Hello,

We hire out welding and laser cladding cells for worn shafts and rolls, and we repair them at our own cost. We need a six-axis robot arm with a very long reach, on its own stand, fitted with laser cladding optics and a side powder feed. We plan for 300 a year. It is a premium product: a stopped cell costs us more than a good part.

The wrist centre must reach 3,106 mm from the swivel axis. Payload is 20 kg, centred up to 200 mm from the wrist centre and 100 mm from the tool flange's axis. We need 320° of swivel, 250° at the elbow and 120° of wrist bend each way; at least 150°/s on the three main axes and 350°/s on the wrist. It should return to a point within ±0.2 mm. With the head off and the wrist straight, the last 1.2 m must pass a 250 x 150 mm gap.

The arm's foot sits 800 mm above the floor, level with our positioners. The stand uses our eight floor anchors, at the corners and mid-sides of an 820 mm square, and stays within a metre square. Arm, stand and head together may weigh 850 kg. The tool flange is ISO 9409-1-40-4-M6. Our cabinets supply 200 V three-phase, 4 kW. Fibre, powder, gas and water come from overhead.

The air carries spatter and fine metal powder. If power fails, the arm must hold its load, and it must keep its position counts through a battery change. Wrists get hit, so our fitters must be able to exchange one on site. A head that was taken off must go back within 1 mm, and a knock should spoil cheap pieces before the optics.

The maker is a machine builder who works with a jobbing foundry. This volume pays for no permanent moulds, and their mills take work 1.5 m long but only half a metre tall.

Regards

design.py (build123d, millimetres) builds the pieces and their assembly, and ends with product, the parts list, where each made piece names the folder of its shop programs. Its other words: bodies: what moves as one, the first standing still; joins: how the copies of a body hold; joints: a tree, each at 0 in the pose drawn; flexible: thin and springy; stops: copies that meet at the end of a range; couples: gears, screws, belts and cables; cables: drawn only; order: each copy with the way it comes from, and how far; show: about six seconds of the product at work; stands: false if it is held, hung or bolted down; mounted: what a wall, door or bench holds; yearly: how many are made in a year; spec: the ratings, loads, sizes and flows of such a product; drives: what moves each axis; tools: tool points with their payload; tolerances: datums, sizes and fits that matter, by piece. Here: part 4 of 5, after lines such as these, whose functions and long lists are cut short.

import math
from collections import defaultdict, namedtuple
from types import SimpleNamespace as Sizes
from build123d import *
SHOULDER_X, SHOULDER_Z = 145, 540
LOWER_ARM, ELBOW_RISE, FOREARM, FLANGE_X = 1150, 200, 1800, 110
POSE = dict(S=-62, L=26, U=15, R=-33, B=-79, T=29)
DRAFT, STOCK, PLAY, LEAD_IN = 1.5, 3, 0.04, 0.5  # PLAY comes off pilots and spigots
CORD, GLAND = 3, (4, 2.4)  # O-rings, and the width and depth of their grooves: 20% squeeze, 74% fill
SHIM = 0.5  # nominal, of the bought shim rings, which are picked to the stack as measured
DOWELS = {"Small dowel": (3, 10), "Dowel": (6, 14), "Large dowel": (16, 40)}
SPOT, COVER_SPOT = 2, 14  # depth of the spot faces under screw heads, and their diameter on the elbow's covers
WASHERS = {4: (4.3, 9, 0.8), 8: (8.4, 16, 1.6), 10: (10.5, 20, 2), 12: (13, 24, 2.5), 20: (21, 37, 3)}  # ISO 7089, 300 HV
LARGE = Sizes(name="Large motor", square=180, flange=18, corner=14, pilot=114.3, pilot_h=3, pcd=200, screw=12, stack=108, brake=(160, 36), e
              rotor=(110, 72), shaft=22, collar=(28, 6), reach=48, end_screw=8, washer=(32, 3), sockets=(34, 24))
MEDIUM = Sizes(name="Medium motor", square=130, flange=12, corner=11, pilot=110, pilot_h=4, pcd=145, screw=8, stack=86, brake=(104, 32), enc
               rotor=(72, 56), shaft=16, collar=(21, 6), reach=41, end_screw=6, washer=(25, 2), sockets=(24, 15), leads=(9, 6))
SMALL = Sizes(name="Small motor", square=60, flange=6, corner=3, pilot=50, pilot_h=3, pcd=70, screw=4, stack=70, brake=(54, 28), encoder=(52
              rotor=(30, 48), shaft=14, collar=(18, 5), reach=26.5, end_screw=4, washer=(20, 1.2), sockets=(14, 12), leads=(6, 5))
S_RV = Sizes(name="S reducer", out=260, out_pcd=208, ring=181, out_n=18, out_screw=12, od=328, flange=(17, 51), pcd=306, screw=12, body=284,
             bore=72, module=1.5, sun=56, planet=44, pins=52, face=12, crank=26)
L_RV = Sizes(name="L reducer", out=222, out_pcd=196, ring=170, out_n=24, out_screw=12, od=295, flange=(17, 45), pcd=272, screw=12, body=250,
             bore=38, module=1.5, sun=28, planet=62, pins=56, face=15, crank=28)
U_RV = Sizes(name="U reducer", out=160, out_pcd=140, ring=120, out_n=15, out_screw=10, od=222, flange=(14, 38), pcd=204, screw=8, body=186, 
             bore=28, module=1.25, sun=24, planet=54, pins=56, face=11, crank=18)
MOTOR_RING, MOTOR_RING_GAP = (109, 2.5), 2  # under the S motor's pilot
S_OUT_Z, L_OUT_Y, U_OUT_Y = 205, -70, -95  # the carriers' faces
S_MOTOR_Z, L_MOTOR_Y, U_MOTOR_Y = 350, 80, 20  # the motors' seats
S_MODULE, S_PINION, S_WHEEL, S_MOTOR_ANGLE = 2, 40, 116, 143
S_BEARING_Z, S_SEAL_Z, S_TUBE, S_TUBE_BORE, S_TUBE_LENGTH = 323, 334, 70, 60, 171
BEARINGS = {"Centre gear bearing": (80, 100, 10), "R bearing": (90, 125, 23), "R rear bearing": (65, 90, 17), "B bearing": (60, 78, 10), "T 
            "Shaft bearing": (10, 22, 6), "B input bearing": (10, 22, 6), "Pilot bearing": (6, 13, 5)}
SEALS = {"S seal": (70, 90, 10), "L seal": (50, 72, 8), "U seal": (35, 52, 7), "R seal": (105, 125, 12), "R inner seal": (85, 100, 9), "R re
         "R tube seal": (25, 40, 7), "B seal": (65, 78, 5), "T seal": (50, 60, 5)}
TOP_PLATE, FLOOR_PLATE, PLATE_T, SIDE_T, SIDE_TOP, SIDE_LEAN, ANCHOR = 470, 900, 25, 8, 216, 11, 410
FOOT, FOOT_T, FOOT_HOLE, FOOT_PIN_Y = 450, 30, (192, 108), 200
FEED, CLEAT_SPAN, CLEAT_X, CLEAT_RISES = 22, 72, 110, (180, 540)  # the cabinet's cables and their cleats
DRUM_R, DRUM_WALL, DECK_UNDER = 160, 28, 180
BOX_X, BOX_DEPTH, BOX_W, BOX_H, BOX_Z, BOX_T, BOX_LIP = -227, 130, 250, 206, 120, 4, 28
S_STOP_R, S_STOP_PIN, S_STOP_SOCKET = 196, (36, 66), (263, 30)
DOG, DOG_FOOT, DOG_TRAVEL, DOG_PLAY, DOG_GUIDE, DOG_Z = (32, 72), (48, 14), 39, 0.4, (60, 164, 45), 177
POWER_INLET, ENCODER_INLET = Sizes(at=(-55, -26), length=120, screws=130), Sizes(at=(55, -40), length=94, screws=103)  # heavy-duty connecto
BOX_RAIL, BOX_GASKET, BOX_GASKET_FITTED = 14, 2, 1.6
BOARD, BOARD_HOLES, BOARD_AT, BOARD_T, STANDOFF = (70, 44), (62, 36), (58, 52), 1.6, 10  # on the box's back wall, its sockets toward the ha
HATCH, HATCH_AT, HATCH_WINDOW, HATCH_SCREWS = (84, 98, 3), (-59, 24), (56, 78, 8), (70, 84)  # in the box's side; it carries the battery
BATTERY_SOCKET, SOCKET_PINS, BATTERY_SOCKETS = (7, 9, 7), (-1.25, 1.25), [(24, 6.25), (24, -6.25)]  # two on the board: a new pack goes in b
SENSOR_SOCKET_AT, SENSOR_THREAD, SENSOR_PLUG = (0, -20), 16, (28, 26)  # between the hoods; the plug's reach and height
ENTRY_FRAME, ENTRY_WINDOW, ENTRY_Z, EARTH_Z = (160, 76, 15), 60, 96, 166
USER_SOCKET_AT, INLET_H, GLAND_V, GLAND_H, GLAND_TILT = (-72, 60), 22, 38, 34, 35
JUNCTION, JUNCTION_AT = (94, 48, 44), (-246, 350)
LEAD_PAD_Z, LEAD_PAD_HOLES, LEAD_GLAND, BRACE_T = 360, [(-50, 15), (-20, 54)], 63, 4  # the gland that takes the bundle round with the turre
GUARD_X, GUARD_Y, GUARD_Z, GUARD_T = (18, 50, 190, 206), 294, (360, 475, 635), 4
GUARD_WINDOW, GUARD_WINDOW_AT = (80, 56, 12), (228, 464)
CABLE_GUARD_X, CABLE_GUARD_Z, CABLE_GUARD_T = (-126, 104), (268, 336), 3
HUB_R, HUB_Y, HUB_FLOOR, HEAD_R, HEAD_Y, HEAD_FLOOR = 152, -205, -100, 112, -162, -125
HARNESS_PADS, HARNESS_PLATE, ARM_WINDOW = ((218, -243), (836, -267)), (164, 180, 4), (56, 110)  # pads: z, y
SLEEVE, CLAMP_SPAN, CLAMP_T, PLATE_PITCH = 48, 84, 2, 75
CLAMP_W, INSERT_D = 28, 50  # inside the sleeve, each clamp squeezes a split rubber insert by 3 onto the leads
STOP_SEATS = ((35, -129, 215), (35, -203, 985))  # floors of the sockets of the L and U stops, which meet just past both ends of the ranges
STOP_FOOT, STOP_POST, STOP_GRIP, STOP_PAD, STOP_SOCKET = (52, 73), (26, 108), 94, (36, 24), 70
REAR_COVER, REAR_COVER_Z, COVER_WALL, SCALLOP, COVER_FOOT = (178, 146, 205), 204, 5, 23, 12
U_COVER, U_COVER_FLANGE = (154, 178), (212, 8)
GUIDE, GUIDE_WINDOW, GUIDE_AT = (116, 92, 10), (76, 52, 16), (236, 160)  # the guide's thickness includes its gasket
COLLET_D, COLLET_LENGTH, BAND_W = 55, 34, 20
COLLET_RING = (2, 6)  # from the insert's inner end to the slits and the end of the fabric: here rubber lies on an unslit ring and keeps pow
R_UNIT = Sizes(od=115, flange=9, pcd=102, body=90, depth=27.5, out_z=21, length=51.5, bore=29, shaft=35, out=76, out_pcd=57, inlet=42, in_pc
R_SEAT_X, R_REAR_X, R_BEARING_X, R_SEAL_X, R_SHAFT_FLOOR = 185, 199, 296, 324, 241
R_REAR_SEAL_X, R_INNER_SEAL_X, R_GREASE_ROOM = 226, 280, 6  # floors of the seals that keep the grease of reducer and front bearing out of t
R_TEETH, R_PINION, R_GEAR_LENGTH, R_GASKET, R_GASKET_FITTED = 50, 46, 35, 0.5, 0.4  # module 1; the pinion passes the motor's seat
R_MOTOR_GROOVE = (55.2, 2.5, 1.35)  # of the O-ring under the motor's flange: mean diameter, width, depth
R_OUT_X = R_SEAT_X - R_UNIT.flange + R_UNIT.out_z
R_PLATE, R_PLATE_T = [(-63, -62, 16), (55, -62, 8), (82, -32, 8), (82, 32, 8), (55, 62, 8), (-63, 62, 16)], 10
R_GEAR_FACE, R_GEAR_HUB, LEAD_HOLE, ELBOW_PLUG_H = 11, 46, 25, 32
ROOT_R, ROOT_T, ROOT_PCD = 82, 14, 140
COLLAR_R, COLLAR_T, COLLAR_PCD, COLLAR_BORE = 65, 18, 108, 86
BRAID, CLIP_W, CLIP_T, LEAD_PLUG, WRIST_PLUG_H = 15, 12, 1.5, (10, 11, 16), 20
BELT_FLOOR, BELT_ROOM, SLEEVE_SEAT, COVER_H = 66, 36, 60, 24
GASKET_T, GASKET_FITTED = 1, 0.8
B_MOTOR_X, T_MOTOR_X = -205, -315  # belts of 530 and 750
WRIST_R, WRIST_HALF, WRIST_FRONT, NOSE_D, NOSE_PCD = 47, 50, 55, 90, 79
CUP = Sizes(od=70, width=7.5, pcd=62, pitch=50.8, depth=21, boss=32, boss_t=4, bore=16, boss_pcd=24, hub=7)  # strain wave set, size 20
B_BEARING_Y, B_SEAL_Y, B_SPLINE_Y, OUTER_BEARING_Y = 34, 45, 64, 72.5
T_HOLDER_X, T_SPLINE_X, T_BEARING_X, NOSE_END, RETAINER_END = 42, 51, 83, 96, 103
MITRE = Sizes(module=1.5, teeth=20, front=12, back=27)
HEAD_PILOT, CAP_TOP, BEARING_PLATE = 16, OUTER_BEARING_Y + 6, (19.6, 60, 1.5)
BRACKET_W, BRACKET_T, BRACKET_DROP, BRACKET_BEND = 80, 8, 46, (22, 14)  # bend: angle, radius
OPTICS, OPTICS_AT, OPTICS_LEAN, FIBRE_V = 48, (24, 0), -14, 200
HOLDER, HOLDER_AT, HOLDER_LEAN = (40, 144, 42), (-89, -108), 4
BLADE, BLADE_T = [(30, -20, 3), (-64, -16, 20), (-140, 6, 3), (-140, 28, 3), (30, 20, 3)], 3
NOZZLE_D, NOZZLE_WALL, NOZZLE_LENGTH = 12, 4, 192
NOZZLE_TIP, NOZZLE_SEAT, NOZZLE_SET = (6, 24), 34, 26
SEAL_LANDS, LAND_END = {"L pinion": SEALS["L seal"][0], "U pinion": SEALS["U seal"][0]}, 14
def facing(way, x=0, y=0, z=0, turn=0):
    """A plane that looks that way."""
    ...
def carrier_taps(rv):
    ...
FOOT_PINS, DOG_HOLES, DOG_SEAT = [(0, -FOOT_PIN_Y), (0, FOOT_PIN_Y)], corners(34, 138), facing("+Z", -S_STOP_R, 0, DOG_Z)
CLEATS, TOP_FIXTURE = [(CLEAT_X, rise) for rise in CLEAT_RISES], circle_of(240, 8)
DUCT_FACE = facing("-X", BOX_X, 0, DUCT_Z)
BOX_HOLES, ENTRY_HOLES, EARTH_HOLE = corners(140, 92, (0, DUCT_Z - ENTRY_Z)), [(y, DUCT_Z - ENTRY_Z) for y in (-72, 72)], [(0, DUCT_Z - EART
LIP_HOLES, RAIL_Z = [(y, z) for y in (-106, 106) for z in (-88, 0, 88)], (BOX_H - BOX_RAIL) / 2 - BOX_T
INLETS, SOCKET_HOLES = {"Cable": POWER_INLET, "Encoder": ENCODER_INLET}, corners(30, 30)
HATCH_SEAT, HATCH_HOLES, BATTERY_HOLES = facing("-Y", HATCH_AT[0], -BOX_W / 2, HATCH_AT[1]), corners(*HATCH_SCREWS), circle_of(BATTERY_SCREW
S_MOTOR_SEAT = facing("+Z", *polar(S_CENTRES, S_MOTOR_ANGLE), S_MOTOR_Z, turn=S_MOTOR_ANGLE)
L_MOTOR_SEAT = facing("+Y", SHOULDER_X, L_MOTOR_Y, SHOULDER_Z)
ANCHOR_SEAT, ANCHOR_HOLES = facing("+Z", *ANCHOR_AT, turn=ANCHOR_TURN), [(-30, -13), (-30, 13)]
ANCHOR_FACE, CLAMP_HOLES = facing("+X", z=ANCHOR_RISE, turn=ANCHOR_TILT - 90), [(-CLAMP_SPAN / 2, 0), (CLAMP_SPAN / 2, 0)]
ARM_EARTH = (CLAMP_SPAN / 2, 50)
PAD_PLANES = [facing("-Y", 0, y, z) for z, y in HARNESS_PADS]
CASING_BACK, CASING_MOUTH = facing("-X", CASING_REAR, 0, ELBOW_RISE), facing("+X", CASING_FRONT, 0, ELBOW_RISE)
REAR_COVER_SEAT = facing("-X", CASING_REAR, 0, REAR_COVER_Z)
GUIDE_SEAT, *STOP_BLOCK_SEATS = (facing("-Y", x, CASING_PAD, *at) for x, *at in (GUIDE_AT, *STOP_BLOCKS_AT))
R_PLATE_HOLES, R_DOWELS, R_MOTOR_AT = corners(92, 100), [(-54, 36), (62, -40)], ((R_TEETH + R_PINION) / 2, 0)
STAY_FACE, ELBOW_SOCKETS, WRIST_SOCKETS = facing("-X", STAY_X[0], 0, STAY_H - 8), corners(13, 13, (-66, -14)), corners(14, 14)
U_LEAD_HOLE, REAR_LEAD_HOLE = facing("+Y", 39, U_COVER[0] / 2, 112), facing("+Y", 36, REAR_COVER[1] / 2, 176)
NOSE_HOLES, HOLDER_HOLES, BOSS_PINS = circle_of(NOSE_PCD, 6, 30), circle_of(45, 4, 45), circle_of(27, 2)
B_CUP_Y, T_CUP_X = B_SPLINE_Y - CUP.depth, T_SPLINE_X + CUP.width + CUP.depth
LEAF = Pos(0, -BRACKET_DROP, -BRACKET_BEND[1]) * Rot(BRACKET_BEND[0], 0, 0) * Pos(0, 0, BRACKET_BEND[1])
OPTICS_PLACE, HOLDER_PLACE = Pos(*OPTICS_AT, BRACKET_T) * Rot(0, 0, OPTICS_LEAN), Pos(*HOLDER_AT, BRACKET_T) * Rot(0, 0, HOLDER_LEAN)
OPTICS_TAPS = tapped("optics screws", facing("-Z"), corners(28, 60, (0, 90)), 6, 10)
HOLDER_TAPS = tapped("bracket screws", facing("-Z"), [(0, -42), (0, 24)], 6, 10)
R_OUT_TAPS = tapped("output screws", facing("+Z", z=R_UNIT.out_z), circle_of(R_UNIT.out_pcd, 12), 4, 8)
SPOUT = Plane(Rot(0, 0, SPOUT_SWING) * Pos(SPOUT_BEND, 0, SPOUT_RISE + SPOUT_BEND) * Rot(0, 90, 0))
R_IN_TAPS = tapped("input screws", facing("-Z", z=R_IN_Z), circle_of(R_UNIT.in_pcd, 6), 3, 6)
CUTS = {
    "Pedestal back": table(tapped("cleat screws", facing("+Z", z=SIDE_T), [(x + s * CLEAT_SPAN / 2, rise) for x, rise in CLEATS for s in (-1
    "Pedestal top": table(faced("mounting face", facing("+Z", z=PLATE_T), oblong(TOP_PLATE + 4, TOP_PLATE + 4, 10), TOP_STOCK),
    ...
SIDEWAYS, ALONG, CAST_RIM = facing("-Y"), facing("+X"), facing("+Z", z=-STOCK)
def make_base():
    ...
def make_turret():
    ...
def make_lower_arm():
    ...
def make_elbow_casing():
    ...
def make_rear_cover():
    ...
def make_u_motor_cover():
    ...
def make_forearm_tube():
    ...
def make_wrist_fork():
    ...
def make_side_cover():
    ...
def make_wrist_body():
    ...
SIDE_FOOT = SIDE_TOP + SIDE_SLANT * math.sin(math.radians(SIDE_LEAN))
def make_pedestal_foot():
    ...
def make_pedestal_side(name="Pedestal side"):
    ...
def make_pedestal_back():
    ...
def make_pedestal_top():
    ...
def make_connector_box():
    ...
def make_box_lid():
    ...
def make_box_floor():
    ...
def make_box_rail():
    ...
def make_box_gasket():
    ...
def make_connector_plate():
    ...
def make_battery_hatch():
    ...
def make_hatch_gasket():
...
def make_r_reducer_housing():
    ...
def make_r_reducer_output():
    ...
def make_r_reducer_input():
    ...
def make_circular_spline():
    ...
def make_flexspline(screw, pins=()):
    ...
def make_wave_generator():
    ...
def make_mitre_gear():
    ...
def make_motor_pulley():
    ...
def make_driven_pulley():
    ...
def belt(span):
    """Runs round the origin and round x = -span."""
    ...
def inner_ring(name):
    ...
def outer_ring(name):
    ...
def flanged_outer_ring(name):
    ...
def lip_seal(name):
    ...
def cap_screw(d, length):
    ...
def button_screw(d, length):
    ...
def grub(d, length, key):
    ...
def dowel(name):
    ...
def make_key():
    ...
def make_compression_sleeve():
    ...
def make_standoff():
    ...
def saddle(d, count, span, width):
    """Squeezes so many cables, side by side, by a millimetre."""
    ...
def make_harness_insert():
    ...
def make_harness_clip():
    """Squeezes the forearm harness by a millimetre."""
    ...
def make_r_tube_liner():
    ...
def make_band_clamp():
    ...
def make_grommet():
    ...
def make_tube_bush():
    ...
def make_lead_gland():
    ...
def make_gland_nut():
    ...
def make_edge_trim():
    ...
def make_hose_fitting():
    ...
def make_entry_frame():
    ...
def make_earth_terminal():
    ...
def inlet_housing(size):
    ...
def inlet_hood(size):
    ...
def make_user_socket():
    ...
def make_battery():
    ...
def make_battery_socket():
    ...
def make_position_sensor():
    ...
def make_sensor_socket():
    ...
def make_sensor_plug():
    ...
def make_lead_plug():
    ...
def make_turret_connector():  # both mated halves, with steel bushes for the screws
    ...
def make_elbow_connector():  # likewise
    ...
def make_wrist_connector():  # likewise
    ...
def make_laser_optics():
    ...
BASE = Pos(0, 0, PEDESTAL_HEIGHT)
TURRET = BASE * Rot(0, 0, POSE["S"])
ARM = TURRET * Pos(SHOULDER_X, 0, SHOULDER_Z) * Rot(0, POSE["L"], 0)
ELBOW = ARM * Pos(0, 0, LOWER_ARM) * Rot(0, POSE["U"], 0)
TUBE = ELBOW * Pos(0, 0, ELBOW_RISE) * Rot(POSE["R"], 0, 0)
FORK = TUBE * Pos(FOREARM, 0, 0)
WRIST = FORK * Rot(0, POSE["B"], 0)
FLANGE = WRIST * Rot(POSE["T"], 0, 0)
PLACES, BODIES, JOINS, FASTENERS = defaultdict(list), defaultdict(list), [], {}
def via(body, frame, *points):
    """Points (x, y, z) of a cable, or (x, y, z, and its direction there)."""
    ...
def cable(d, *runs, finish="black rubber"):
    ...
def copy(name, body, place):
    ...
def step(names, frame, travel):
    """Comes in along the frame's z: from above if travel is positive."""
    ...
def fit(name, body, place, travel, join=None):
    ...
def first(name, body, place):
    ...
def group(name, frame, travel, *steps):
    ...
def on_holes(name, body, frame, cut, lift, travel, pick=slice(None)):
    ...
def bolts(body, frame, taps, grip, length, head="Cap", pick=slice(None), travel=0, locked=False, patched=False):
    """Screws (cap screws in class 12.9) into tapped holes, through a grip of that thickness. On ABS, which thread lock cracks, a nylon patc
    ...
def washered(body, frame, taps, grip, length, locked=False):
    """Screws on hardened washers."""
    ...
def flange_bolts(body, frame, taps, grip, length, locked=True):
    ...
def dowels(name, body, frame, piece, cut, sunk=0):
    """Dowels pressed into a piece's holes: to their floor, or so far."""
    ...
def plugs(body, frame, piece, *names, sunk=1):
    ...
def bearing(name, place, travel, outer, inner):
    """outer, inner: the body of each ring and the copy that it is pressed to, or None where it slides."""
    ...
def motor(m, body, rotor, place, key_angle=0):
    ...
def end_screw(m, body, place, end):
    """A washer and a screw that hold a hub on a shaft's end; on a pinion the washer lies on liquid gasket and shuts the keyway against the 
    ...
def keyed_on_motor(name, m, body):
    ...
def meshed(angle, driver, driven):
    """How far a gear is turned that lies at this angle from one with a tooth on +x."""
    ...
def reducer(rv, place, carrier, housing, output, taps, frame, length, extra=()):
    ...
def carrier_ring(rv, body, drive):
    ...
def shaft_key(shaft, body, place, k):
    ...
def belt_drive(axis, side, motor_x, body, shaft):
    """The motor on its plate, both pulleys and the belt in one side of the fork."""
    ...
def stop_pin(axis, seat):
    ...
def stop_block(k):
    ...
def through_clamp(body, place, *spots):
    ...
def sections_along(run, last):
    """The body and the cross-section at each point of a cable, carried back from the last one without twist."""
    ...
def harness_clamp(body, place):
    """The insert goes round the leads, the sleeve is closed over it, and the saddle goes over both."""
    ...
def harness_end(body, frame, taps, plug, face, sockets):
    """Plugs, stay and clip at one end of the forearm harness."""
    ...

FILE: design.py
def harness_plate(end, plane):
    seat, taps, t = ARM * plane.location, CUTS["Lower arm"][f"{end} pad screws"], HARNESS_PLATE[2]
    return [fit("Harness plate", "lower arm", seat, 20), *harness_clamp("lower arm", ARM_CLAMPS[end]),
            *[bolts("lower arm", ARM, taps, t + CLAMP_T * (row == CLAMP_ROWS[end]), 16, pick=slice(2 * row, 2 * row + 2), locked=True) for row in range(3)],
            fit("Earth terminal", "lower arm", seat * Pos(*ARM_EARTH, t) * Rot(0, 0, 120), 20), bolts("lower arm", ARM, CUTS["Lower arm"][f"{end} earth screw"], t + 1, 16)]


FLIP = Rot(180, 0, 0)
PEDESTAL_TOP, FOOT_TAPS = BASE * Pos(0, 0, -PLATE_T), CUTS["Pedestal top"]["foot screws"]
BOX = BASE * Pos(BOX_X, 0, BOX_Z)
BOX_MOUTH = BOX * facing("-X", -BOX_DEPTH, turn=180).location
PANEL, RAILS = BOX_MOUTH * Pos(0, 0, BOX_GASKET_FITTED), [BOX_MOUTH * Pos(0, z, -BOX_T) for z in (RAIL_Z, -RAIL_Z)]
PANEL_INSIDE, SENSOR_SOCKET = PANEL * facing("-Z", turn=180).location, PANEL * Pos(*SENSOR_SOCKET_AT, BOX_T)
BOARD_PLACE = BOX * CUTS["Connector box"]["standoffs"].plane.location * Pos(*BOARD_AT, STANDOFF)
HATCH_PLACE, FOOT_LUG = BOX * HATCH_SEAT.offset(BOX_GASKET_FITTED).location, BASE * CUTS["Base"]["foot earth screw"].plane.location
BOX_WALL = BASE * DUCT_FACE.offset(BOX_T).location
EARTH = BOX_WALL * Pos(*EARTH_HOLE[0])
ROOF = BOX * Pos(-BOX_DEPTH / 2, 0, BOX_H / 2 - BOX_T)
S_DRIVE, L_DRIVE, U_DRIVE = TURRET * Pos(0, 0, S_OUT_Z), TURRET * facing("+Y", SHOULDER_X, L_OUT_Y, SHOULDER_Z).location, ELBOW * facing("+Y", y=U_OUT_Y).location
S_CARRIER, L_CARRIER, U_CARRIER = S_DRIVE * Rot(0, 0, -POSE["S"]), L_DRIVE * Rot(0, 0, POSE["L"]), U_DRIVE * Rot(0, 0, -POSE["U"])
S_MOTOR = TURRET * S_MOTOR_SEAT.location * Rot(0, 0, 90) * FLIP
L_MOTOR = TURRET * L_MOTOR_SEAT.location * Rot(0, 0, 90) * FLIP
U_SEAT = ELBOW * facing("+Y", y=U_MOTOR_Y).location
U_MOTOR = U_SEAT * FLIP
R_FIXED, R_TURNING = ELBOW * facing("+X", z=ELBOW_RISE).location, TUBE * ALONG.location
R_SHIFT = Pos(0, 0, R_SEAT_X - R_UNIT.flange)
R_BACK, REAR, U_LID = ELBOW * CASING_BACK.offset(R_GASKET_FITTED).location, ELBOW * REAR_COVER_SEAT.offset(GASKET_FITTED).location, U_SEAT * Pos(0, 0, GASKET_FITTED)
U_GROMMET, REAR_GROMMET = (frame * hole.offset(-COVER_WALL / 2 - (hole.origin.Z + STOCK) * math.tan(math.radians(DRAFT))).location * Rot(0, 0, turn)
                           for frame, hole, turn in ((U_LID, U_LEAD_HOLE, -90), (REAR, REAR_LEAD_HOLE, 0)))
OUTLET, WRIST_PLUG = ELBOW * CUTS["Elbow casing"]["user outlet"].plane.location, FORK * CUTS["Wrist fork"]["connector screws"].plane.location
DOG_PLACE, LEAD_PLACE, ANCHOR_PLACE = BASE * DOG_SEAT.location, TURRET * Pos(0, 0, LEAD_PAD_Z), TURRET * ANCHOR_SEAT.location
LOWER_BEARING = S_CARRIER * Pos(0, 0, S_RV.length - BEARINGS["Centre gear bearing"][2])
S_PIN = TURRET * facing("-Z", S_STOP_R, 0, sum(S_STOP_SOCKET)).location
R_MOTOR = R_BACK * Pos(*R_MOTOR_AT, R_PLATE_T) * FLIP * Rot(0, 0, 90)
GUIDE_PLACE = ELBOW * GUIDE_SEAT.location
SLEEVE_END = GUIDE_PLACE * SPOUT.location
JUNCTION_PLACE = TURRET * CUTS["Turret"]["junction screws"].plane.location
TURRET_CLAMP, CLAMP_ROWS = ANCHOR_PLACE * ANCHOR_FACE.location, {"lower": 1, "upper": 0}
ARM_CLAMPS = {end: ARM * plane.location * Pos(0, (row - 1) * PLATE_PITCH, HARNESS_PLATE[2]) for (end, row), plane in zip(CLAMP_ROWS.items(), PAD_PLANES)}
# The harness's fabric sleeve; it runs on over the four inserts
SLEEVE_RUN = cable(SLEEVE, via("turret", JUNCTION_PLACE, (-23, 0, JUNCTION[2], 0, 0.15, 1)), through_clamp("turret", TURRET_CLAMP, -CLAMP_W / 2, CLAMP_W / 2),
                   via("turret", TURRET, (-83, -350, 366), (72, -340, 434), (138, -309, 501)), through_clamp("lower arm", ARM_CLAMPS["lower"], -78, CLAMP_W / 2),
                   via("lower arm", ARM, (0, -288, 570)), through_clamp("lower arm", ARM_CLAMPS["upper"], -CLAMP_W / 2, CLAMP_W / 2),
                   via("lower arm", ARM, (-64, -306, 945), (-48, -300, 1049), (22, -294, 1126)),
                   via("elbow", SLEEVE_END, (0, 0, COLLET_LENGTH, 0, 0, -1), (0, 0, COLLET_RING[1], 0, 0, -1)), finish="#26262a rubber")
SLEEVE_SECTIONS = sections_along(SLEEVE_RUN, Plane(SLEEVE_END).offset(COLLET_RING[0]))
B_SIDE, T_SIDE = FORK * facing("+Y").location, FORK * facing("-Y").location
CROSS_SHAFT = T_SIDE * Rot(0, 0, -POSE["B"] % (360 / MITRE.teeth) - 180 / MITRE.teeth)  # turned so that the mitre gears mesh
NOSE, T_AXIS = WRIST * ALONG.location, FLANGE * ALONG.location
T_SET = Pos(0, 0, T_SPLINE_X + CUP.width) * FLIP
TOOL = T_AXIS * Pos(0, 0, FLANGE_X)
OPTICS_FRAME, HOLDER_FRAME = TOOL * LEAF * OPTICS_PLACE, TOOL * LEAF * HOLDER_PLACE
SIDES = [Rot(0, 0, a) * Pos(0, -SIDE_FOOT, PLATE_T) * Rot(90 - SIDE_LEAN, 0, 0) for a in range(0, 360, 90)]
base, turret, casing, fork, wrist, box, panel = (CUTS[name] for name in ("Base", "Turret", "Elbow casing", "Wrist fork", "Wrist body", "Connector box", "Connector plate"))

ORDER = [
    # Pedestal, MAG welded
    first("Pedestal foot", "base", Pos(0, 0, 0)),
    *[fit(name, "base", place, 60, ("Pedestal foot-1", "weld")) for name, place in zip(["Pedestal side"] * 3 + ["Pedestal back"], SIDES)],
    fit("Pedestal top", "base", PEDESTAL_TOP, 40), dowels("Large dowel", "base", PEDESTAL_TOP, "Pedestal top", "reference pins"),
    # S axis
    *group("swivel", BASE, 60,
           first("Turret", "turret", TURRET),
           fit("S stop pin", "turret", S_PIN, 40, ("Turret-1", "press")), fit("Stop buffer", "turret", S_PIN * Pos(0, 0, S_STOP_PIN[1] - STOP_PAD[1]), 30, ("S stop pin-1", "press")),
           fit("S seal", "turret", TURRET * Pos(0, 0, S_SEAL_Z), -100, ("Turret-1", "press")),
           # The centre gear comes loose with the reducer and stands on the anvil while its upper bearing is pressed on; the turret's seat is warmed to take them
           *group("centre gear", S_DRIVE, -100, first("S reducer centre gear", "centre gear", S_CARRIER),
                  bearing("Centre gear bearing", TURRET * Pos(0, 0, S_BEARING_Z), 20, ("turret", "Turret-1"), ("centre gear", "S reducer centre gear-1"))),
           *reducer(S_RV, S_DRIVE, S_CARRIER, "turret", "base", turret["S case screws"], TURRET, 50,
                    [copy("S reducer bearing outer ring", "base", LOWER_BEARING), copy("S reducer bearing inner ring", "centre gear", LOWER_BEARING)]),
           *group("base", BASE, -50, first("Base", "base", BASE), carrier_ring(S_RV, "base", S_CARRIER), on_holes("Drain plug", "base", BASE, base["S drain plug"], -1, 12),
                  fit("S stop dog", "S dog", DOG_PLACE, 20), fit("S stop guide", "base", DOG_PLACE, DOG[1] + 4), bolts("base", BASE, base["stop screws"], DOG_GUIDE[2] - 13, 50)),
           bolts("base", S_CARRIER, carrier_taps(S_RV), S_OUT_Z - DECK_UNDER, 45),
           *group("cable tube", BASE, -380, first("S cable tube", "base", BASE * Pos(0, 0, DECK_UNDER)), fit("Tube O-ring", "base", BASE * Pos(0, 0, DECK_UNDER + 10 - GLAND[0] / 2), 190,
                  ("S cable tube-1", "press"))),  # the ring is stretched on
           bolts("base", BASE, base["tube screws"], 6, 16), fit("Tube bush", "base", BASE * Pos(0, 0, DECK_UNDER - 6), -40, ("S cable tube-1", "press"))),
    *flange_bolts("base", PEDESTAL_TOP, FOOT_TAPS, FOOT_T, 55, locked=False),
    *group("lead gland", LEAD_PLACE, 12, first("Lead bracket", "turret", LEAD_PLACE), fit("Lead gland", "turret", LEAD_PLACE, -20), fit("Gland nut", "turret", LEAD_PLACE * Pos(0, 0, BRACE_T), 12)),
    bolts("turret", TURRET, turret["lead bracket screws"], BRACE_T, 12, locked=True),
    fit("S motor O-ring", "turret", S_MOTOR * Pos(0, 0, LARGE.pilot_h + MOTOR_RING_GAP / 2), -20),
    *group("S motor", BASE, 80,
           motor(LARGE, "turret", "S rotor", S_MOTOR, S_MOTOR_ANGLE + POSE["S"] + 90 - meshed(S_MOTOR_ANGLE + POSE["S"], S_WHEEL, S_PINION)),
           *keyed_on_motor("S pinion", LARGE, "S rotor")),
    bolts("turret", TURRET, turret["S motor screws"], LARGE.flange, 35),
    # Connector box
    *group("connector box", PANEL, 30, first("Connector box", "base", BOX),
           fit("Box lid", "base", ROOF, 20, ("Connector box-1", "weld")), fit("Box floor", "base", ROOF * Pos(0, 0, BOX_T - BOX_H), -20, ("Connector box-1", "weld")),
           *[fit("Box rail", "base", place, 20, (lid, "weld")) for place, lid in zip(RAILS, ("Box lid-1", "Box floor-1"))]),
    bolts("base", BASE, base["box screws"], BOX_T, 12, travel=BOX_DEPTH + 20, locked=True),
    fit("Earth terminal", "base", EARTH, 20), bolts("base", BASE, base["earth screw"], BOX_T + 1, 16),
    fit("Entry frame", "base", BOX_WALL, BOX_DEPTH + 20), bolts("base", BASE, base["entry frame screws"], BOX_T + ENTRY_FRAME[2], 30),
    on_holes("Standoff", "base", BOX, box["standoffs"], 0, 10), *group("backup board", BOARD_PLACE, BOX_DEPTH, first("Backup board", "base", BOARD_PLACE),
           *[fit("Battery socket", "base", BOARD_PLACE * Pos(*at, BOARD_T), 10, ("Backup board-1", "press")) for at in BATTERY_SOCKETS]), bolts("base", BOX, box["standoffs"], STANDOFF + BOARD_T, 6),
    fit("Position sensor", "base", ROOF * Pos(-10, -100, BOX_T), 8), bolts("base", ROOF, CUTS["Box lid"]["sensor screws"], 4, 8, locked=True),
    fit("Box gasket", "base", BOX_MOUTH, 20),
    *group("connector plate", PANEL, 50, first("Connector plate", "base", PANEL),
           step([copy(f"{name} inlet", "base", PANEL * Pos(*inlet.at, BOX_T)) for name, inlet in INLETS.items()], PANEL, 30), bolts("base", PANEL, panel["inlet screws"], 4, 8, locked=True),
           fit("User socket", "base", PANEL * Pos(-USER_SOCKET_AT[0], USER_SOCKET_AT[1], BOX_T), 30), bolts("base", PANEL, panel["socket screws"], 3, 6, locked=True),
           fit("Sensor socket", "base", SENSOR_SOCKET, 14)),
    bolts("base", BOX, box["plate screws"], BOX_T + BOX_GASKET_FITTED, 12, locked=True),
    *[bolts("base", rail, CUTS["Box rail"]["plate screw"], BOX_T + BOX_GASKET_FITTED, 12, locked=True) for rail in RAILS],
    step([copy(f"{name} hood", "base", PANEL * Pos(*inlet.at, BOX_T + INLET_H)) for name, inlet in INLETS.items()], PANEL, 30),
    fit("Sensor plug", "base", SENSOR_SOCKET, 20), fit("Hatch gasket", "base", BOX * HATCH_SEAT.location, 20),
    *group("battery hatch", HATCH_PLACE, 40, first("Battery hatch", "base", HATCH_PLACE), fit("Encoder battery", "base", HATCH_PLACE * FLIP, 20),
           bolts("base", HATCH_PLACE, CUTS["Battery hatch"]["battery screws"], 3, 6, patched=True)),
    bolts("base", BOX, box["hatch screws"], HATCH[2] + BOX_GASKET_FITTED, 10, "Button", locked=True),
    fit("Earth terminal", "base", FOOT_LUG, 20), bolts("base", BASE, base["foot earth screw"], 1, 16),
    *[fit("Cable cleat", "base", SIDES[3] * Pos(*at, SIDE_T), 30) for at in CLEATS], bolts("base", SIDES[3], CUTS["Pedestal back"]["cleat screws"], CLAMP_T, 12, locked=True),
    # L axis
    fit("L seal", "turret", L_MOTOR * Pos(0, 0, LAND_END) * FLIP, 30, ("Turret-1", "press")),
    *reducer(L_RV, L_DRIVE, L_CARRIER, "turret", "lower arm", turret["L case screws"], TURRET, 45),
    *group("L motor", L_DRIVE, 80, motor(LARGE, "turret", "L rotor", L_MOTOR, 90 - POSE["L"]), *keyed_on_motor("L pinion", LARGE, "L rotor")),
    bolts("turret", TURRET, turret["L motor screws"], LARGE.flange, 35),
    on_holes("Grease plug", "turret", TURRET, turret["L grease plugs"], 0, 12), on_holes("Grease plug", "turret", TURRET, turret["S grease plugs"], -2, 12),
    *group("motor guard", L_DRIVE, 230, first("Motor guard", "turret", TURRET),
           fit("Edge trim", "turret", TURRET * facing("+X", GUARD_X[1], *GUARD_WINDOW_AT).location, -15, ("Motor guard-1", "snap"))),
    bolts("turret", TURRET, turret["motor guard screws"], GUARD_T, 12, locked=True),
    fit("Turret connector", "turret", JUNCTION_PLACE, 30), bolts("turret", TURRET, turret["junction screws"], JUNCTION[2], 50, locked=True),
    fit("Harness bracket", "turret", ANCHOR_PLACE, 20), bolts("turret", TURRET, turret["harness bracket screws"], BRACE_T, 16, locked=True),
    *harness_clamp("turret", TURRET_CLAMP), bolts("turret", ANCHOR_PLACE, CUTS["Harness bracket"]["clamp screws"], CLAMP_T, 12, locked=True),
    step([copy("Cable guard", "turret", TURRET)], L_DRIVE, -40), bolts("turret", TURRET, turret["cable guard screws"], CABLE_GUARD_T, 12, locked=True),
    *group("lower arm", L_DRIVE, -80, first("Lower arm", "lower arm", ARM), *stop_pin("L", STOP_SEATS[0]), *stop_pin("U", STOP_SEATS[1]),
           carrier_ring(L_RV, "lower arm", L_CARRIER), carrier_ring(U_RV, "lower arm", U_CARRIER),
           *[fit("Hub pilot", "lower arm", carrier, 20, ("Lower arm-1", "press")) for carrier in (L_CARRIER, U_CARRIER)],
           *[on_holes("Grease plug", "lower arm", ARM, CUTS["Lower arm"][f"{axis} drain plugs"], 0, 150) for axis in "LU"]),
    *washered("lower arm", L_CARRIER, carrier_taps(L_RV), L_OUT_Y - HUB_FLOOR - SPOT, 50),
    # Elbow with the U and R axes
    *group("elbow", U_DRIVE, 60,
           first("Elbow casing", "elbow", ELBOW),
           fit("U seal", "elbow", U_SEAT * Pos(0, 0, -LAND_END), 30, ("Elbow casing-1", "press")),
           *reducer(U_RV, U_DRIVE, U_CARRIER, "elbow", "lower arm", casing["U case screws"], ELBOW, 40),
           *group("U motor", U_SEAT, 70, motor(MEDIUM, "elbow", "U rotor", U_MOTOR, POSE["U"]), *keyed_on_motor("U pinion", MEDIUM, "U rotor")),
           bolts("elbow", ELBOW, casing["U motor screws"], MEDIUM.flange, 25),
           *plugs("elbow", ELBOW, "Elbow casing", "U grease", "R grease", "R drain", "R bearing grease", "R bearing vent"),
           fit("R rear seal", "elbow", R_FIXED * Pos(0, 0, R_REAR_SEAL_X - SEALS["R rear seal"][2]), -130, ("Elbow casing-1", "press")),
           fit("R inner seal", "elbow", R_FIXED * Pos(0, 0, R_INNER_SEAL_X + SEALS["R inner seal"][2]) * FLIP, -60, ("Elbow casing-1", "press")),
           # Two taper roller bearings, back to back, carry the forearm; their cups go into the warmed casing, and the reducer passes only torque
           # The shaft stands on its flange while the front cone is pressed on, over the seal; a split 2 mm plate under the flange later pushes that seal home
           *group("R shaft", R_TURNING, 160, first("R shaft", "forearm", R_TURNING),
                  fit("R seal", "elbow", R_FIXED * Pos(0, 0, R_SEAL_X), -150, ("Elbow casing-1", "press")),
                  bearing("R bearing", R_FIXED * Pos(0, 0, R_BEARING_X), -130, ("elbow", "Elbow casing-1"), ("forearm", "R shaft-1")),
                  fit("R tube seal", "forearm", R_TURNING * Pos(0, 0, R_OUT_X - 1), -20, ("R shaft-1", "press")), dowels("Dowel", "forearm", R_TURNING, "R shaft", "dowels")),
           bearing("R rear bearing", R_FIXED * Pos(0, 0, R_REAR_X), -120, ("elbow", "Elbow casing-1"), ("forearm", "R shaft-1")),
           fit("R shim", "forearm", R_TURNING * Pos(0, 0, R_OUT_X), -110),
           step([copy("R reducer housing", "elbow", R_FIXED * R_SHIFT), copy("R reducer output", "forearm", R_TURNING * R_SHIFT), copy("R reducer input", "R input", R_FIXED * R_SHIFT)], R_FIXED, -110),
           bolts("elbow", ELBOW, casing["R reducer screws"], R_UNIT.flange, 20),
           bolts("forearm", R_TURNING * R_SHIFT, R_OUT_TAPS, CUTS["R shaft"]["reducer screws"].depth, 50, locked=True),
           fit("R gear", "R input", R_FIXED * R_SHIFT * R_IN_TAPS.plane.location, 60), bolts("R input", R_FIXED * R_SHIFT, R_IN_TAPS, R_GEAR_LENGTH, 40, locked=True),
           dowels("Dowel", "elbow", ELBOW, "Elbow casing", "R plate dowels"), fit("R plate gasket", "elbow", ELBOW * CASING_BACK.location, 20),
           *group("R plate", R_BACK, 120, first("R motor plate", "elbow", R_BACK),
                  fit("R cable tube", "elbow", R_FIXED * Pos(0, 0, -R_GASKET_FITTED), -130, ("R motor plate-1", "press")),
                  fit("R tube liner", "elbow", R_FIXED * Pos(0, 0, -R_GASKET_FITTED), -135, ("R cable tube-1", "press"))),
           bolts("elbow", ELBOW, casing["R plate screws"], R_PLATE_T + R_GASKET_FITTED, 20),
           fit("R motor O-ring", "elbow", R_MOTOR * Pos(0, 0, R_MOTOR_GROOVE[2] / 2), -20),
           *group("R motor", R_BACK, 40, motor(SMALL, "elbow", "R rotor", R_MOTOR, meshed(0, R_TEETH, R_PINION) - 90), *keyed_on_motor("R pinion", SMALL, "R rotor")),
           bolts("elbow", R_BACK, CUTS["R motor plate"]["motor screws"], SMALL.flange, 14, locked=True),
           fit("Elbow connector", "elbow", R_BACK * Pos(0, 0, R_PLATE_T), 30), bolts("elbow", R_BACK, CUTS["R motor plate"]["connector screws"], ELBOW_PLUG_H, 40, locked=True),
           *harness_end("elbow", R_BACK, CUTS["R motor plate"]["stay screws"], "Elbow plug", R_BACK * Pos(0, 0, R_PLATE_T + ELBOW_PLUG_H), ELBOW_SOCKETS),
           *stop_block(1), *stop_block(2)),
    *washered("lower arm", U_CARRIER, carrier_taps(U_RV), U_OUT_Y - HEAD_FLOOR - SPOT, 45),
    # Forearm
    step([copy("Forearm tube", "forearm", TUBE)], R_TURNING, 20), *flange_bolts("forearm", R_TURNING, CUTS["R shaft"]["tube screws"], ROOT_T, 25),
    dowels("Dowel", "forearm", TUBE, "Forearm tube", "collar dowels"),
    # The fork is built on the bench. Its motors go in with their leads plugged, and these are drawn out through the neck to the wrist connector
    *group("fork", R_TURNING, 40, first("Wrist fork", "forearm", FORK),

           # Wrist body with the T axis; both cups and the mitre gears run in grease, each room with an inlet and a drain, and liquid gasket closes the fixed faces round them
           *group("wrist", NOSE, 130,
                  first("Wrist body", "wrist", WRIST),
                  bearing("B bearing", B_SIDE * Pos(0, 0, B_BEARING_Y), 20, ("wrist", "Wrist body-1"), ("forearm", None)),
                  bearing("B bearing", T_SIDE * Pos(0, 0, B_BEARING_Y), 20, ("wrist", "Wrist body-1"), ("forearm", None)),
                  *[fit("B seal", "wrist", side * Pos(0, 0, B_SEAL_Y), 20, ("Wrist body-1", "press")) for side in (B_SIDE, T_SIDE)],
                  dowels("Small dowel", "wrist", WRIST, "Wrist body", "cup dowels"), *plugs("wrist", WRIST, "Wrist body", "B grease", "B drain", "mitre grease", "mitre drain"),
                  *group("T input", NOSE, 60, first("T bearing holder", "wrist", NOSE),
                         bearing("Shaft bearing", NOSE * Pos(0, 0, MITRE.back), -15, ("wrist", "T bearing holder-1"), ("T input", "T input shaft-1")),
                         fit("Short spacer", "T input", NOSE, 30),
                         bearing("Shaft bearing", NOSE * Pos(0, 0, T_SPLINE_X - 7), 15, ("wrist", "T bearing holder-1"), ("T input", "T input shaft-1")),
                         *group("T input shaft", NOSE, -50, first("T input shaft", "T input", NOSE), shaft_key("T input shaft", "T input", NOSE, 0), fit("Mitre gear", "T input", NOSE, 70),
                                fit("Mitre shim", "T input", NOSE * Pos(0, 0, MITRE.back - SHIM), 50))),
                  bolts("wrist", WRIST, wrist["holder screws"], 4, 10, locked=True),
                  shaft_key("T input shaft", "T input", NOSE, 1), fit("T wave generator", "T input", NOSE * T_SET, -30), *end_screw(SMALL, "T input", NOSE, 65),
                  *group("nose", NOSE, 40, first("Wrist nose", "wrist", NOSE), *plugs("wrist", NOSE, "Wrist nose", "T grease", "T drain"),
                         bearing("T bearing", NOSE * Pos(0, 0, T_BEARING_X), 20, ("wrist", "Wrist nose-1"), ("flange", "Tool flange-1")),
                         fit("Tool flange", "flange", T_AXIS, 30), fit("Clamp ring", "flange", T_AXIS, -40),
                         fit("T flexspline", "flange", T_AXIS * T_SET, 40), bolts("flange", T_AXIS, CUTS["Tool flange"]["cup screws"], T_BEARING_X + 0.1 - T_CUP_X + CUP.boss_t, 16, locked=True),
                         fit("T circular spline", "wrist", NOSE * T_SET, 20), bolts("wrist", NOSE, CUTS["Wrist nose"]["spline screws"], CUP.width, 14)),
                  fit("T shim", "wrist", NOSE * Pos(0, 0, T_BEARING_X + BEARINGS["T bearing"][2]), 20),
                  fit("Seal retainer", "wrist", NOSE, 20), fit("T seal", "wrist", NOSE * Pos(0, 0, RETAINER_END - 5), 20, ("Seal retainer-1", "press")),
                  bolts("wrist", WRIST, wrist["nose screws"], RETAINER_END - 4.5 - WRIST_FRONT, 50, locked=True)),
           # B axis and both belt drives
           *[fit("Sleeve shim", "forearm", side * Pos(0, 0, SLEEVE_SEAT), 30) for side in (B_SIDE, T_SIDE)],
           fit("B sleeve", "forearm", B_SIDE, 50), bolts("forearm", FORK, fork["B sleeve screws"], 6, 12, locked=True),
           *group("T sleeve", T_SIDE, 80, first("T sleeve", "forearm", T_SIDE),
                  bearing("Shaft bearing", T_SIDE * Pos(0, 0, MITRE.back), -15, ("forearm", "T sleeve-1"), ("T cross shaft", "T cross shaft-1")),
                  fit("Long spacer", "T cross shaft", T_SIDE, 60),
                  bearing("Shaft bearing", T_SIDE * Pos(0, 0, OUTER_BEARING_Y), 15, ("forearm", "T sleeve-1"), ("T cross shaft", "T cross shaft-1")),
                  *group("T cross shaft", T_SIDE, -80, first("T cross shaft", "T cross shaft", CROSS_SHAFT), shaft_key("T cross shaft", "T cross shaft", CROSS_SHAFT, 0),
                         fit("Mitre gear", "T cross shaft", CROSS_SHAFT, 90), fit("Mitre shim", "T cross shaft", T_SIDE * Pos(0, 0, MITRE.back - SHIM), 70)),
                  shaft_key("T cross shaft", "T cross shaft", CROSS_SHAFT, 1)),
           bolts("forearm", FORK, fork["T sleeve screws"], 6, 12, locked=True),
           fit("B flexspline", "wrist", WRIST * facing("+Y", y=B_SPLINE_Y).location, 50), bolts("wrist", WRIST, wrist["cup screws"], CUP.boss_t, 16, locked=True),
           fit("B circular spline", "forearm", B_SIDE * Pos(0, 0, B_SPLINE_Y), 30),
           *group("B input", B_SIDE, 50, first("B input shaft", "B input", B_SIDE), shaft_key("B input shaft", "B input", B_SIDE, 0), fit("B wave generator", "B input", B_SIDE * Pos(0, 0, B_SPLINE_Y), 50),
                  *group("B cap", B_SIDE, 30, first("B bearing cap", "forearm", B_SIDE),
                         bearing("B input bearing", B_SIDE * Pos(0, 0, OUTER_BEARING_Y), 15, ("forearm", "B bearing cap-1"), ("B input", "B input shaft-1"))),
                  bearing("Pilot bearing", B_SIDE * Pos(0, 0, B_CUP_Y - 6), -10, ("wrist", None), ("B input", "B input shaft-1"))),
           bolts("forearm", B_SIDE, CUTS["B sleeve"]["spline screws"], CUP.width + 3.5, 16),
           fit("Bearing plate", "forearm", B_SIDE * Pos(0, 0, CAP_TOP), 20), bolts("forearm", B_SIDE, CUTS["B bearing cap"]["plate screws"], BEARING_PLATE[2], 6, locked=True),
           shaft_key("B input shaft", "B input", B_SIDE, 1),
           *belt_drive("B", B_SIDE, B_MOTOR_X, "B input", B_SIDE), *belt_drive("T", T_SIDE, T_MOTOR_X, "T cross shaft", CROSS_SHAFT),
           fit("Wrist connector", "forearm", WRIST_PLUG, 20), bolts("forearm", FORK, fork["connector screws"], 3, 10, locked=True),
           *harness_end("forearm", FORK, fork["stay screws"], "Wrist plug", WRIST_PLUG * Pos(0, 0, WRIST_PLUG_H), WRIST_SOCKETS)),
    *flange_bolts("forearm", TUBE, CUTS["Forearm tube"]["collar screws"], COLLAR_T, 35),
    # Harness fittings and covers
    *harness_plate("lower", PAD_PLANES[0]), *harness_plate("upper", PAD_PLANES[1]),
    fit("Guide gasket", "elbow", GUIDE_PLACE, 20), fit("Harness guide", "elbow", GUIDE_PLACE, 20), on_holes("Compression sleeve", "elbow", ELBOW, casing["guide screws"], 0, 14),
    bolts("elbow", ELBOW, casing["guide screws"], GUIDE[2] + 1, 20),
    fit("Harness insert", "elbow", SLEEVE_SECTIONS[-1][1], 34, ("Harness guide-1", "clamp")),
    fit("Band clamp", "elbow", SLEEVE_END * Pos(0, 0, COLLET_LENGTH - BAND_W - 3) * Rot(0, 0, 180), 30, ("Harness guide-1", "clamp")),
    fit("User socket", "elbow", OUTLET, 30), bolts("elbow", ELBOW, casing["outlet screws"], 3, 10, locked=True),
    fit("U cover gasket", "elbow", U_SEAT, 190), fit("U motor cover", "elbow", U_LID, 190), bolts("elbow", ELBOW, casing["U cover screws"], U_COVER_FLANGE[1] - SPOT + GASKET_FITTED, 20),
    fit("Rear gasket", "elbow", ELBOW * REAR_COVER_SEAT.location, 150), fit("Rear cover", "elbow", REAR, 150), bolts("elbow", ELBOW, casing["rear cover screws"], COVER_FOOT - SPOT + GASKET_FITTED, 25),
    *[fit("Grommet", "elbow", place, 15, (cover, "snap")) for place, cover in ((U_GROMMET, "U motor cover-1"), (REAR_GROMMET, "Rear cover-1"))],
    # Cladding head
    *group("bracket", TOOL, 20, first("Head bracket", "flange", TOOL), dowels("Dowel", "flange", TOOL, "Head bracket", "pin hole", DOWELS["Dowel"][1]),
           dowels("Dowel", "flange", TOOL, "Head bracket", "head dowels"), fit("Head pilot", "flange", TOOL, -15, ("Head bracket-1", "press"))),
    bolts("flange", T_AXIS, CUTS["Tool flange"]["tool screws"], BRACKET_T, 14, locked=True),
    fit("Laser optics", "flange", OPTICS_FRAME, 20), bolts("flange", OPTICS_FRAME, OPTICS_TAPS, BRACKET_T, 16),
    fit("Nozzle holder", "flange", HOLDER_FRAME, 20), bolts("flange", HOLDER_FRAME, HOLDER_TAPS, BRACKET_T, 16),
    on_holes("Powder nozzle", "flange", HOLDER_FRAME, CUTS["Nozzle holder"]["nozzle seat"], -NOZZLE_SET, 30),
    on_holes("Set screw", "flange", HOLDER_FRAME, CUTS["Nozzle holder"]["set screw"], (OPTICS + NOZZLE_D) / 2 + 12 - HOLDER[2], 16),
    on_holes("Hose fitting", "flange", HOLDER_FRAME, CUTS["Nozzle holder"]["hose port"], 0, 12),
    fit("Spatter shield", "flange", HOLDER_FRAME * CUTS["Nozzle holder"]["blade screws"].plane.location, 10),
    bolts("flange", HOLDER_FRAME, CUTS["Nozzle holder"]["blade screws"], BLADE_T, 10, "Button"),
]
WALLS = ["Pedestal side-1", "Pedestal side-2", "Pedestal side-3", "Pedestal back-1"]
JOINS += [[wall, other, "weld"] for k, wall in enumerate(WALLS) for other in ("Pedestal top-1", WALLS[(k + 1) % 4])]


def copies(name, piece):
    return [place * piece for place in PLACES[name]]


if __name__ == "__main__":
    assembly = Compound(children=[
        *copies("Pedestal foot", make_pedestal_foot()),  # Pedestal foot
        *copies("Pedestal side", make_pedestal_side()),  # Pedestal side
        *copies("Pedestal back", make_pedestal_back()),  # Pedestal back
        *copies("Pedestal top", make_pedestal_top()),  # Pedestal top
        *copies("Large dowel", dowel("Large dowel")),  # Large dowel
        *copies("Turret", make_turret()),  # Turret
        *copies("S stop pin", make_s_stop_pin()),  # S stop pin
        *copies("Stop buffer", ring(STOP_POST[0] - 0.4, *STOP_PAD)),  # Stop buffer
        *copies("S seal", lip_seal("S seal")),  # S seal
        *copies("Centre gear bearing outer ring", outer_ring("Centre gear bearing")),  # Centre gear bearing outer ring
        *copies("Centre gear bearing inner ring", inner_ring("Centre gear bearing")),  # Centre gear bearing inner ring
        *copies("S reducer centre gear", make_centre_gear()),  # S reducer centre gear
        *copies("S reducer bearing outer ring", outer_ring("Centre gear bearing")),  # S reducer bearing outer ring
        *copies("S reducer bearing inner ring", inner_ring("Centre gear bearing")),  # S reducer bearing inner ring
        *copies("S reducer crank", reducer_crank(S_RV)),  # S reducer crank
        *copies("S reducer case", reducer_case(S_RV)),  # S reducer case
        *copies("S reducer carrier", reducer_carrier(S_RV)),  # S reducer carrier
        *copies("S O-ring", o_ring("S O-ring")),  # S O-ring
        *copies("Base", make_base()),  # Base
        *copies("S carrier O-ring", o_ring("S carrier O-ring")),  # S carrier O-ring
        *copies("Drain plug", grub(10, 8, 5)),  # Drain plug
        *copies("S stop dog", make_s_stop_dog()),  # S stop dog
        *copies("S stop guide", make_s_stop_guide()),  # S stop guide
        *copies("S cable tube", make_s_cable_tube()),  # S cable tube
        *copies("Tube O-ring", o_ring("Tube O-ring")),  # Tube O-ring
        *copies("Tube bush", make_tube_bush()),  # Tube bush
        *copies("Lead bracket", make_lead_bracket()),  # Lead bracket
        *copies("Lead gland", make_lead_gland()),  # Lead gland
        *copies("Gland nut", make_gland_nut()),  # Gland nut
        *copies("S motor O-ring", o_ring("S motor O-ring")),  # S motor O-ring
        *copies("Large motor housing", motor_housing(LARGE)),  # Large motor housing
        *copies("Large motor stator", motor_stator(LARGE)),  # Large motor stator
        *copies("Large motor brake", motor_brake(LARGE)),  # Large motor brake
        *copies("Large motor encoder", motor_encoder(LARGE)),  # Large motor encoder
        *copies("Large motor rotor", motor_rotor(LARGE)),  # Large motor rotor
        *copies("S pinion", make_s_pinion()),  # S pinion
        *copies("End washer M8", ring(8.4, *LARGE.washer)),  # End washer M8
        *copies("Connector box", make_connector_box()),  # Connector box
        *copies("Box lid", make_box_lid()),  # Box lid
        *copies("Box floor", make_box_floor()),  # Box floor
        *copies("Box rail", make_box_rail()),  # Box rail
        *copies("Earth terminal", make_earth_terminal()),  # Earth terminal
        *copies("Entry frame", make_entry_frame()),  # Entry frame
        *copies("Position sensor", make_position_sensor()),  # Position sensor
        *copies("Box gasket", make_box_gasket()),  # Box gasket
        *copies("Connector plate", make_connector_plate()),  # Connector plate
        *copies("Cable inlet", inlet_housing(POWER_INLET)),  # Cable inlet
        *copies("Encoder inlet", inlet_housing(ENCODER_INLET)),  # Encoder inlet
        *copies("User socket", make_user_socket()),  # User socket
        *copies("Standoff", make_standoff()),  # Standoff
        *copies("Backup board", make_backup_board()),  # Backup board
        *copies("Battery socket", make_battery_socket()),  # Battery socket
        *copies("Encoder battery", make_battery()),  # Encoder battery
        *copies("Battery hatch", make_battery_hatch()),  # Battery hatch
        *copies("Hatch gasket", make_hatch_gasket()),  # Hatch gasket
        *copies("Sensor socket", make_sensor_socket()),  # Sensor socket
        *copies("Sensor plug", make_sensor_plug()),  # Sensor plug
        *copies("Cable hood", inlet_hood(POWER_INLET)),  # Cable hood
        *copies("Encoder hood", inlet_hood(ENCODER_INLET)),  # Encoder hood
        *copies("Cable cleat", saddle(FEED, 2, CLEAT_SPAN, 20)),  # Cable cleat
        *copies("L seal", lip_seal("L seal")),  # L seal
        *copies("L reducer crank", reducer_crank(L_RV)),  # L reducer crank
        *copies("L reducer case", reducer_case(L_RV)),  # L reducer case
        *copies("L reducer carrier", reducer_carrier(L_RV)),  # L reducer carrier
        *copies("L O-ring", o_ring("L O-ring")),  # L O-ring
        *copies("L pinion", make_l_pinion()),  # L pinion
        *copies("Grease plug", grub(8, 8, 4)),  # Grease plug
        *copies("Motor guard", make_motor_guard()),  # Motor guard
        *copies("Edge trim", make_edge_trim()),  # Edge trim
        *copies("Turret connector", make_turret_connector()),  # Turret connector
        *copies("Harness bracket", make_harness_bracket()),  # Harness bracket
        *copies("Harness clamp", saddle(SLEEVE, 1, CLAMP_SPAN, CLAMP_W)),  # Harness clamp
        *copies("Harness insert", make_harness_insert()),  # Harness insert
        *copies("Cable guard", make_cable_guard()),  # Cable guard
        *copies("Lower arm", make_lower_arm()),  # Lower arm
        *copies("Stop post", make_stop_post()),  # Stop post
        *copies("L carrier O-ring", o_ring("L carrier O-ring")),  # L carrier O-ring
        *copies("U carrier O-ring", o_ring("U carrier O-ring")),  # U carrier O-ring
        *copies("Hub pilot", make_hub_pilot()),  # Hub pilot
        *copies("Elbow casing", make_elbow_casing()),  # Elbow casing
        *copies("U seal", lip_seal("U seal")),  # U seal
        *copies("U reducer crank", reducer_crank(U_RV)),  # U reducer crank
        *copies("U reducer case", reducer_case(U_RV)),  # U reducer case
        *copies("U reducer carrier", reducer_carrier(U_RV)),  # U reducer carrier
        *copies("U O-ring", o_ring("U O-ring")),  # U O-ring
        *copies("Medium motor housing", motor_housing(MEDIUM)),  # Medium motor housing
        *copies("Medium motor stator", motor_stator(MEDIUM)),  # Medium motor stator
        *copies("Medium motor brake", motor_brake(MEDIUM)),  # Medium motor brake
        *copies("Medium motor encoder", motor_encoder(MEDIUM)),  # Medium motor encoder
        *copies("Medium motor rotor", motor_rotor(MEDIUM)),  # Medium motor rotor
        *copies("U pinion", make_u_pinion()),  # U pinion
        *copies("End washer M6", ring(6.4, *MEDIUM.washer)),  # End washer M6
        *copies("R bearing outer ring", outer_ring("R bearing")),  # R bearing outer ring
        *copies("R bearing inner ring", inner_ring("R bearing")),  # R bearing inner ring
        *copies("R seal", lip_seal("R seal")),  # R seal
        *copies("R inner seal", lip_seal("R inner seal")),  # R inner seal
        *copies("R rear seal", lip_seal("R rear seal")),  # R rear seal
        *copies("R shaft", make_r_shaft()),  # R shaft
        *copies("Dowel", dowel("Dowel")),  # Dowel
        *copies("R tube seal", lip_seal("R tube seal")),  # R tube seal
        *copies("R rear bearing outer ring", outer_ring("R rear bearing")),  # R rear bearing outer ring
        *copies("R rear bearing inner ring", inner_ring("R rear bearing")),  # R rear bearing inner ring
        *copies("R shim", make_r_shim()),  # R shim
        *copies("R reducer housing", make_r_reducer_housing()),  # R reducer housing
        *copies("R reducer output", make_r_reducer_output()),  # R reducer output
        *copies("R reducer input", make_r_reducer_input()),  # R reducer input
        *copies("R gear", make_r_gear()),  # R gear
        *copies("R plate gasket", make_r_plate_gasket()),  # R plate gasket
        *copies("R motor plate", make_r_motor_plate()),  # R motor plate
        *copies("R cable tube", make_r_cable_tube()),  # R cable tube
        *copies("R tube liner", make_r_tube_liner()),  # R tube liner
        *copies("R motor O-ring", o_ring("R motor O-ring")),  # R motor O-ring
        *copies("Small motor housing", motor_housing(SMALL)),  # Small motor housing
        *copies("Small motor stator", motor_stator(SMALL)),  # Small motor stator
        *copies("Small motor brake", motor_brake(SMALL)),  # Small motor brake
        *copies("Small motor encoder", motor_encoder(SMALL)),  # Small motor encoder
        *copies("Small motor rotor", motor_rotor(SMALL)),  # Small motor rotor
        *copies("R pinion", make_r_pinion()),  # R pinion
        *copies("End washer M4", ring(4.4, *SMALL.washer)),  # End washer M4
        *copies("Elbow connector", make_elbow_connector()),  # Elbow connector
        *copies("Elbow plug", make_lead_plug()),  # Elbow plug
        *copies("Harness stay", make_harness_stay()),  # Harness stay
        *copies("Harness clip", make_harness_clip()),  # Harness clip
        *copies("Stop block", make_stop_block()),  # Stop block
        *copies("Forearm tube", make_forearm_tube()),  # Forearm tube
        *copies("Wrist fork", make_wrist_fork()),  # Wrist fork
        *copies("Wrist body", make_wrist_body()),  # Wrist body
        *copies("B bearing outer ring", outer_ring("B bearing")),  # B bearing outer ring
        *copies("B bearing inner ring", inner_ring("B bearing")),  # B bearing inner ring
        *copies("B seal", lip_seal("B seal")),  # B seal
        *copies("Small dowel", dowel("Small dowel")),  # Small dowel
        *copies("Pilot bearing outer ring", outer_ring("Pilot bearing")),  # Pilot bearing outer ring
        *copies("Pilot bearing inner ring", inner_ring("Pilot bearing")),  # Pilot bearing inner ring
        *copies("T bearing holder", make_t_bearing_holder()),  # T bearing holder
        *copies("Shaft bearing outer ring", outer_ring("Shaft bearing")),  # Shaft bearing outer ring
        *copies("Shaft bearing inner ring", inner_ring("Shaft bearing")),  # Shaft bearing inner ring
        *copies("Short spacer", make_short_spacer()),  # Short spacer
        *copies("T input shaft", make_t_input_shaft()),  # T input shaft
        *copies("Shaft key", make_key()),  # Shaft key
        *copies("Mitre gear", make_mitre_gear()),  # Mitre gear
        *copies("Mitre shim", ring(10.1, 16, SHIM)),  # Mitre shim
        *copies("T wave generator", make_wave_generator()),  # T wave generator
        *copies("Wrist nose", make_wrist_nose()),  # Wrist nose
        *copies("T bearing outer ring", outer_ring("T bearing")),  # T bearing outer ring
        *copies("T bearing inner ring", inner_ring("T bearing")),  # T bearing inner ring
        *copies("Tool flange", make_tool_flange()),  # Tool flange
        *copies("Clamp ring", make_clamp_ring()),  # Clamp ring
        *copies("T flexspline", make_flexspline(4)),  # T flexspline
        *copies("T circular spline", make_circular_spline()),  # T circular spline
        *copies("T shim", ring(52.1, 64.8, SHIM)),  # T shim
        *copies("Seal retainer", make_seal_retainer()),  # Seal retainer
        *copies("T seal", lip_seal("T seal")),  # T seal
        *copies("Sleeve shim", make_sleeve_shim()),  # Sleeve shim
        *copies("B sleeve", make_b_sleeve()),  # B sleeve
        *copies("T sleeve", make_t_sleeve()),  # T sleeve
        *copies("Long spacer", make_long_spacer()),  # Long spacer
        *copies("T cross shaft", make_t_cross_shaft()),  # T cross shaft
        *copies("B flexspline", make_flexspline(5, BOSS_PINS)),  # B flexspline
        *copies("B circular spline", make_circular_spline()),  # B circular spline
        *copies("B input shaft", make_b_input_shaft()),  # B input shaft
        *copies("B wave generator", make_wave_generator()),  # B wave generator
        *copies("B bearing cap", make_b_bearing_cap()),  # B bearing cap
        *copies("B input bearing outer ring", flanged_outer_ring("B input bearing")),  # B input bearing outer ring
        *copies("B input bearing inner ring", inner_ring("B input bearing")),  # B input bearing inner ring
        *copies("Bearing plate", make_bearing_plate()),  # Bearing plate
        *copies("Wrist motor plate", make_wrist_motor_plate()),  # Wrist motor plate
        *copies("Motor pulley", make_motor_pulley()),  # Motor pulley
        *copies("Driven pulley", make_driven_pulley()),  # Driven pulley
        *copies("B belt", belt(-B_MOTOR_X)),  # B belt
        *copies("Cover gasket", make_cover_gasket()),  # Cover gasket
        *copies("Side cover", make_side_cover()),  # Side cover
        *copies("T belt", belt(-T_MOTOR_X)),  # T belt
        *copies("Wrist connector", make_wrist_connector()),  # Wrist connector
        *copies("Wrist plug", make_lead_plug()),  # Wrist plug
        *copies("Harness plate", make_harness_plate()),  # Harness plate
        *copies("Guide gasket", make_guide_gasket()),  # Guide gasket
        *copies("Harness guide", make_harness_guide()),  # Harness guide
        *copies("Compression sleeve", make_compression_sleeve()),  # Compression sleeve
        *copies("Band clamp", make_band_clamp()),  # Band clamp
        *copies("U cover gasket", make_u_cover_gasket()),  # U cover gasket
        *copies("U motor cover", make_u_motor_cover()),  # U motor cover
        *copies("Rear gasket", make_rear_gasket()),  # Rear gasket
        *copies("Rear cover", make_rear_cover()),  # Rear cover
        *copies("Grommet", make_grommet()),  # Grommet
        *copies("Head bracket", make_head_bracket()),  # Head bracket
        *copies("Head pilot", make_head_pilot()),  # Head pilot
        *copies("Laser optics", make_laser_optics()),  # Laser optics
        *copies("Nozzle holder", make_nozzle_holder()),  # Nozzle holder
        *copies("Powder nozzle", make_powder_nozzle()),  # Powder nozzle
        *copies("Set screw", grub(6, 12, 3)),  # Set screw
        *copies("Hose fitting", make_hose_fitting()),  # Hose fitting
        *copies("Spatter shield", make_spatter_shield()),  # Spatter shield
        *copies("Cap screw M12x50", cap_screw(12, 50)),  # Cap screw M12x50
        *copies("Cap screw M12x45", cap_screw(12, 45)),  # Cap screw M12x45
        *copies("Cap screw M6x16", cap_screw(6, 16)),  # Cap screw M6x16
        *copies("Washer M20", ring(*WASHERS[20])),  # Washer M20
        *copies("Cap screw M20x55", cap_screw(20, 55)),  # Cap screw M20x55
        *copies("Cap screw M6x12, thread lock", cap_screw(6, 12)),  # Cap screw M6x12, thread lock
        *copies("Cap screw M8x20, thread lock", cap_screw(8, 20)),  # Cap screw M8x20, thread lock
        *copies("Cap screw M12x35", cap_screw(12, 35)),  # Cap screw M12x35
        *copies("Cap screw M6x30", cap_screw(6, 30)),  # Cap screw M6x30
        *copies("Cap screw M4x8, thread lock", cap_screw(4, 8)),  # Cap screw M4x8, thread lock
        *copies("Cap screw M3x6, thread lock", cap_screw(3, 6)),  # Cap screw M3x6, thread lock
        *copies("Cap screw M3x6", cap_screw(3, 6)),  # Cap screw M3x6
        *copies("Cap screw M3x6, nylon patch", cap_screw(3, 6)),  # Cap screw M3x6, nylon patch
        *copies("Cap screw M3x8, thread lock", cap_screw(3, 8)),  # Cap screw M3x8, thread lock
        *copies("Cap screw M4x12, thread lock", cap_screw(4, 12)),  # Cap screw M4x12, thread lock
        *copies("Cap screw M4x50, thread lock", cap_screw(4, 50)),  # Cap screw M4x50, thread lock
        *copies("Cap screw M6x16, thread lock", cap_screw(6, 16)),  # Cap screw M6x16, thread lock
        *copies("Cap screw M10x110, thread lock", cap_screw(10, 110)),  # Cap screw M10x110, thread lock
        *copies("Washer M12", ring(*WASHERS[12])),  # Washer M12
        *copies("Cap screw M8x40", cap_screw(8, 40)),  # Cap screw M8x40
        *copies("Cap screw M8x25", cap_screw(8, 25)),  # Cap screw M8x25
        *copies("Cap screw M4x20", cap_screw(4, 20)),  # Cap screw M4x20
        *copies("Cap screw M3x40, thread lock", cap_screw(3, 40)),  # Cap screw M3x40, thread lock
        *copies("Cap screw M4x14, thread lock", cap_screw(4, 14)),  # Cap screw M4x14, thread lock
        *copies("Button screw M4x10, thread lock", button_screw(4, 10)),  # Button screw M4x10, thread lock
        *copies("Cap screw M6x20", cap_screw(6, 20)),  # Cap screw M6x20
        *copies("Cap screw M4x40, thread lock", cap_screw(4, 40)),  # Cap screw M4x40, thread lock
        *copies("Cap screw M10x30, thread lock", cap_screw(10, 30)),  # Cap screw M10x30, thread lock
        *copies("Washer M10", ring(*WASHERS[10])),  # Washer M10
        *copies("Cap screw M10x45", cap_screw(10, 45)),  # Cap screw M10x45
        *copies("Washer M8", ring(*WASHERS[8])),  # Washer M8
        *copies("Cap screw M8x25, thread lock", cap_screw(8, 25)),  # Cap screw M8x25, thread lock
        *copies("Cap screw M3x10, thread lock", cap_screw(3, 10)),  # Cap screw M3x10, thread lock
        *copies("Cap screw M4x16, thread lock", cap_screw(4, 16)),  # Cap screw M4x16, thread lock
        *copies("Cap screw M3x14", cap_screw(3, 14)),  # Cap screw M3x14
        *copies("Cap screw M3x12, thread lock", cap_screw(3, 12)),  # Cap screw M3x12, thread lock
        *copies("Cap screw M5x16, thread lock", cap_screw(5, 16)),  # Cap screw M5x16, thread lock
        *copies("Cap screw M3x16", cap_screw(3, 16)),  # Cap screw M3x16
        *copies("Washer M4", ring(*WASHERS[4])),  # Washer M4
        *copies("Cap screw M8x35, thread lock", cap_screw(8, 35)),  # Cap screw M8x35, thread lock
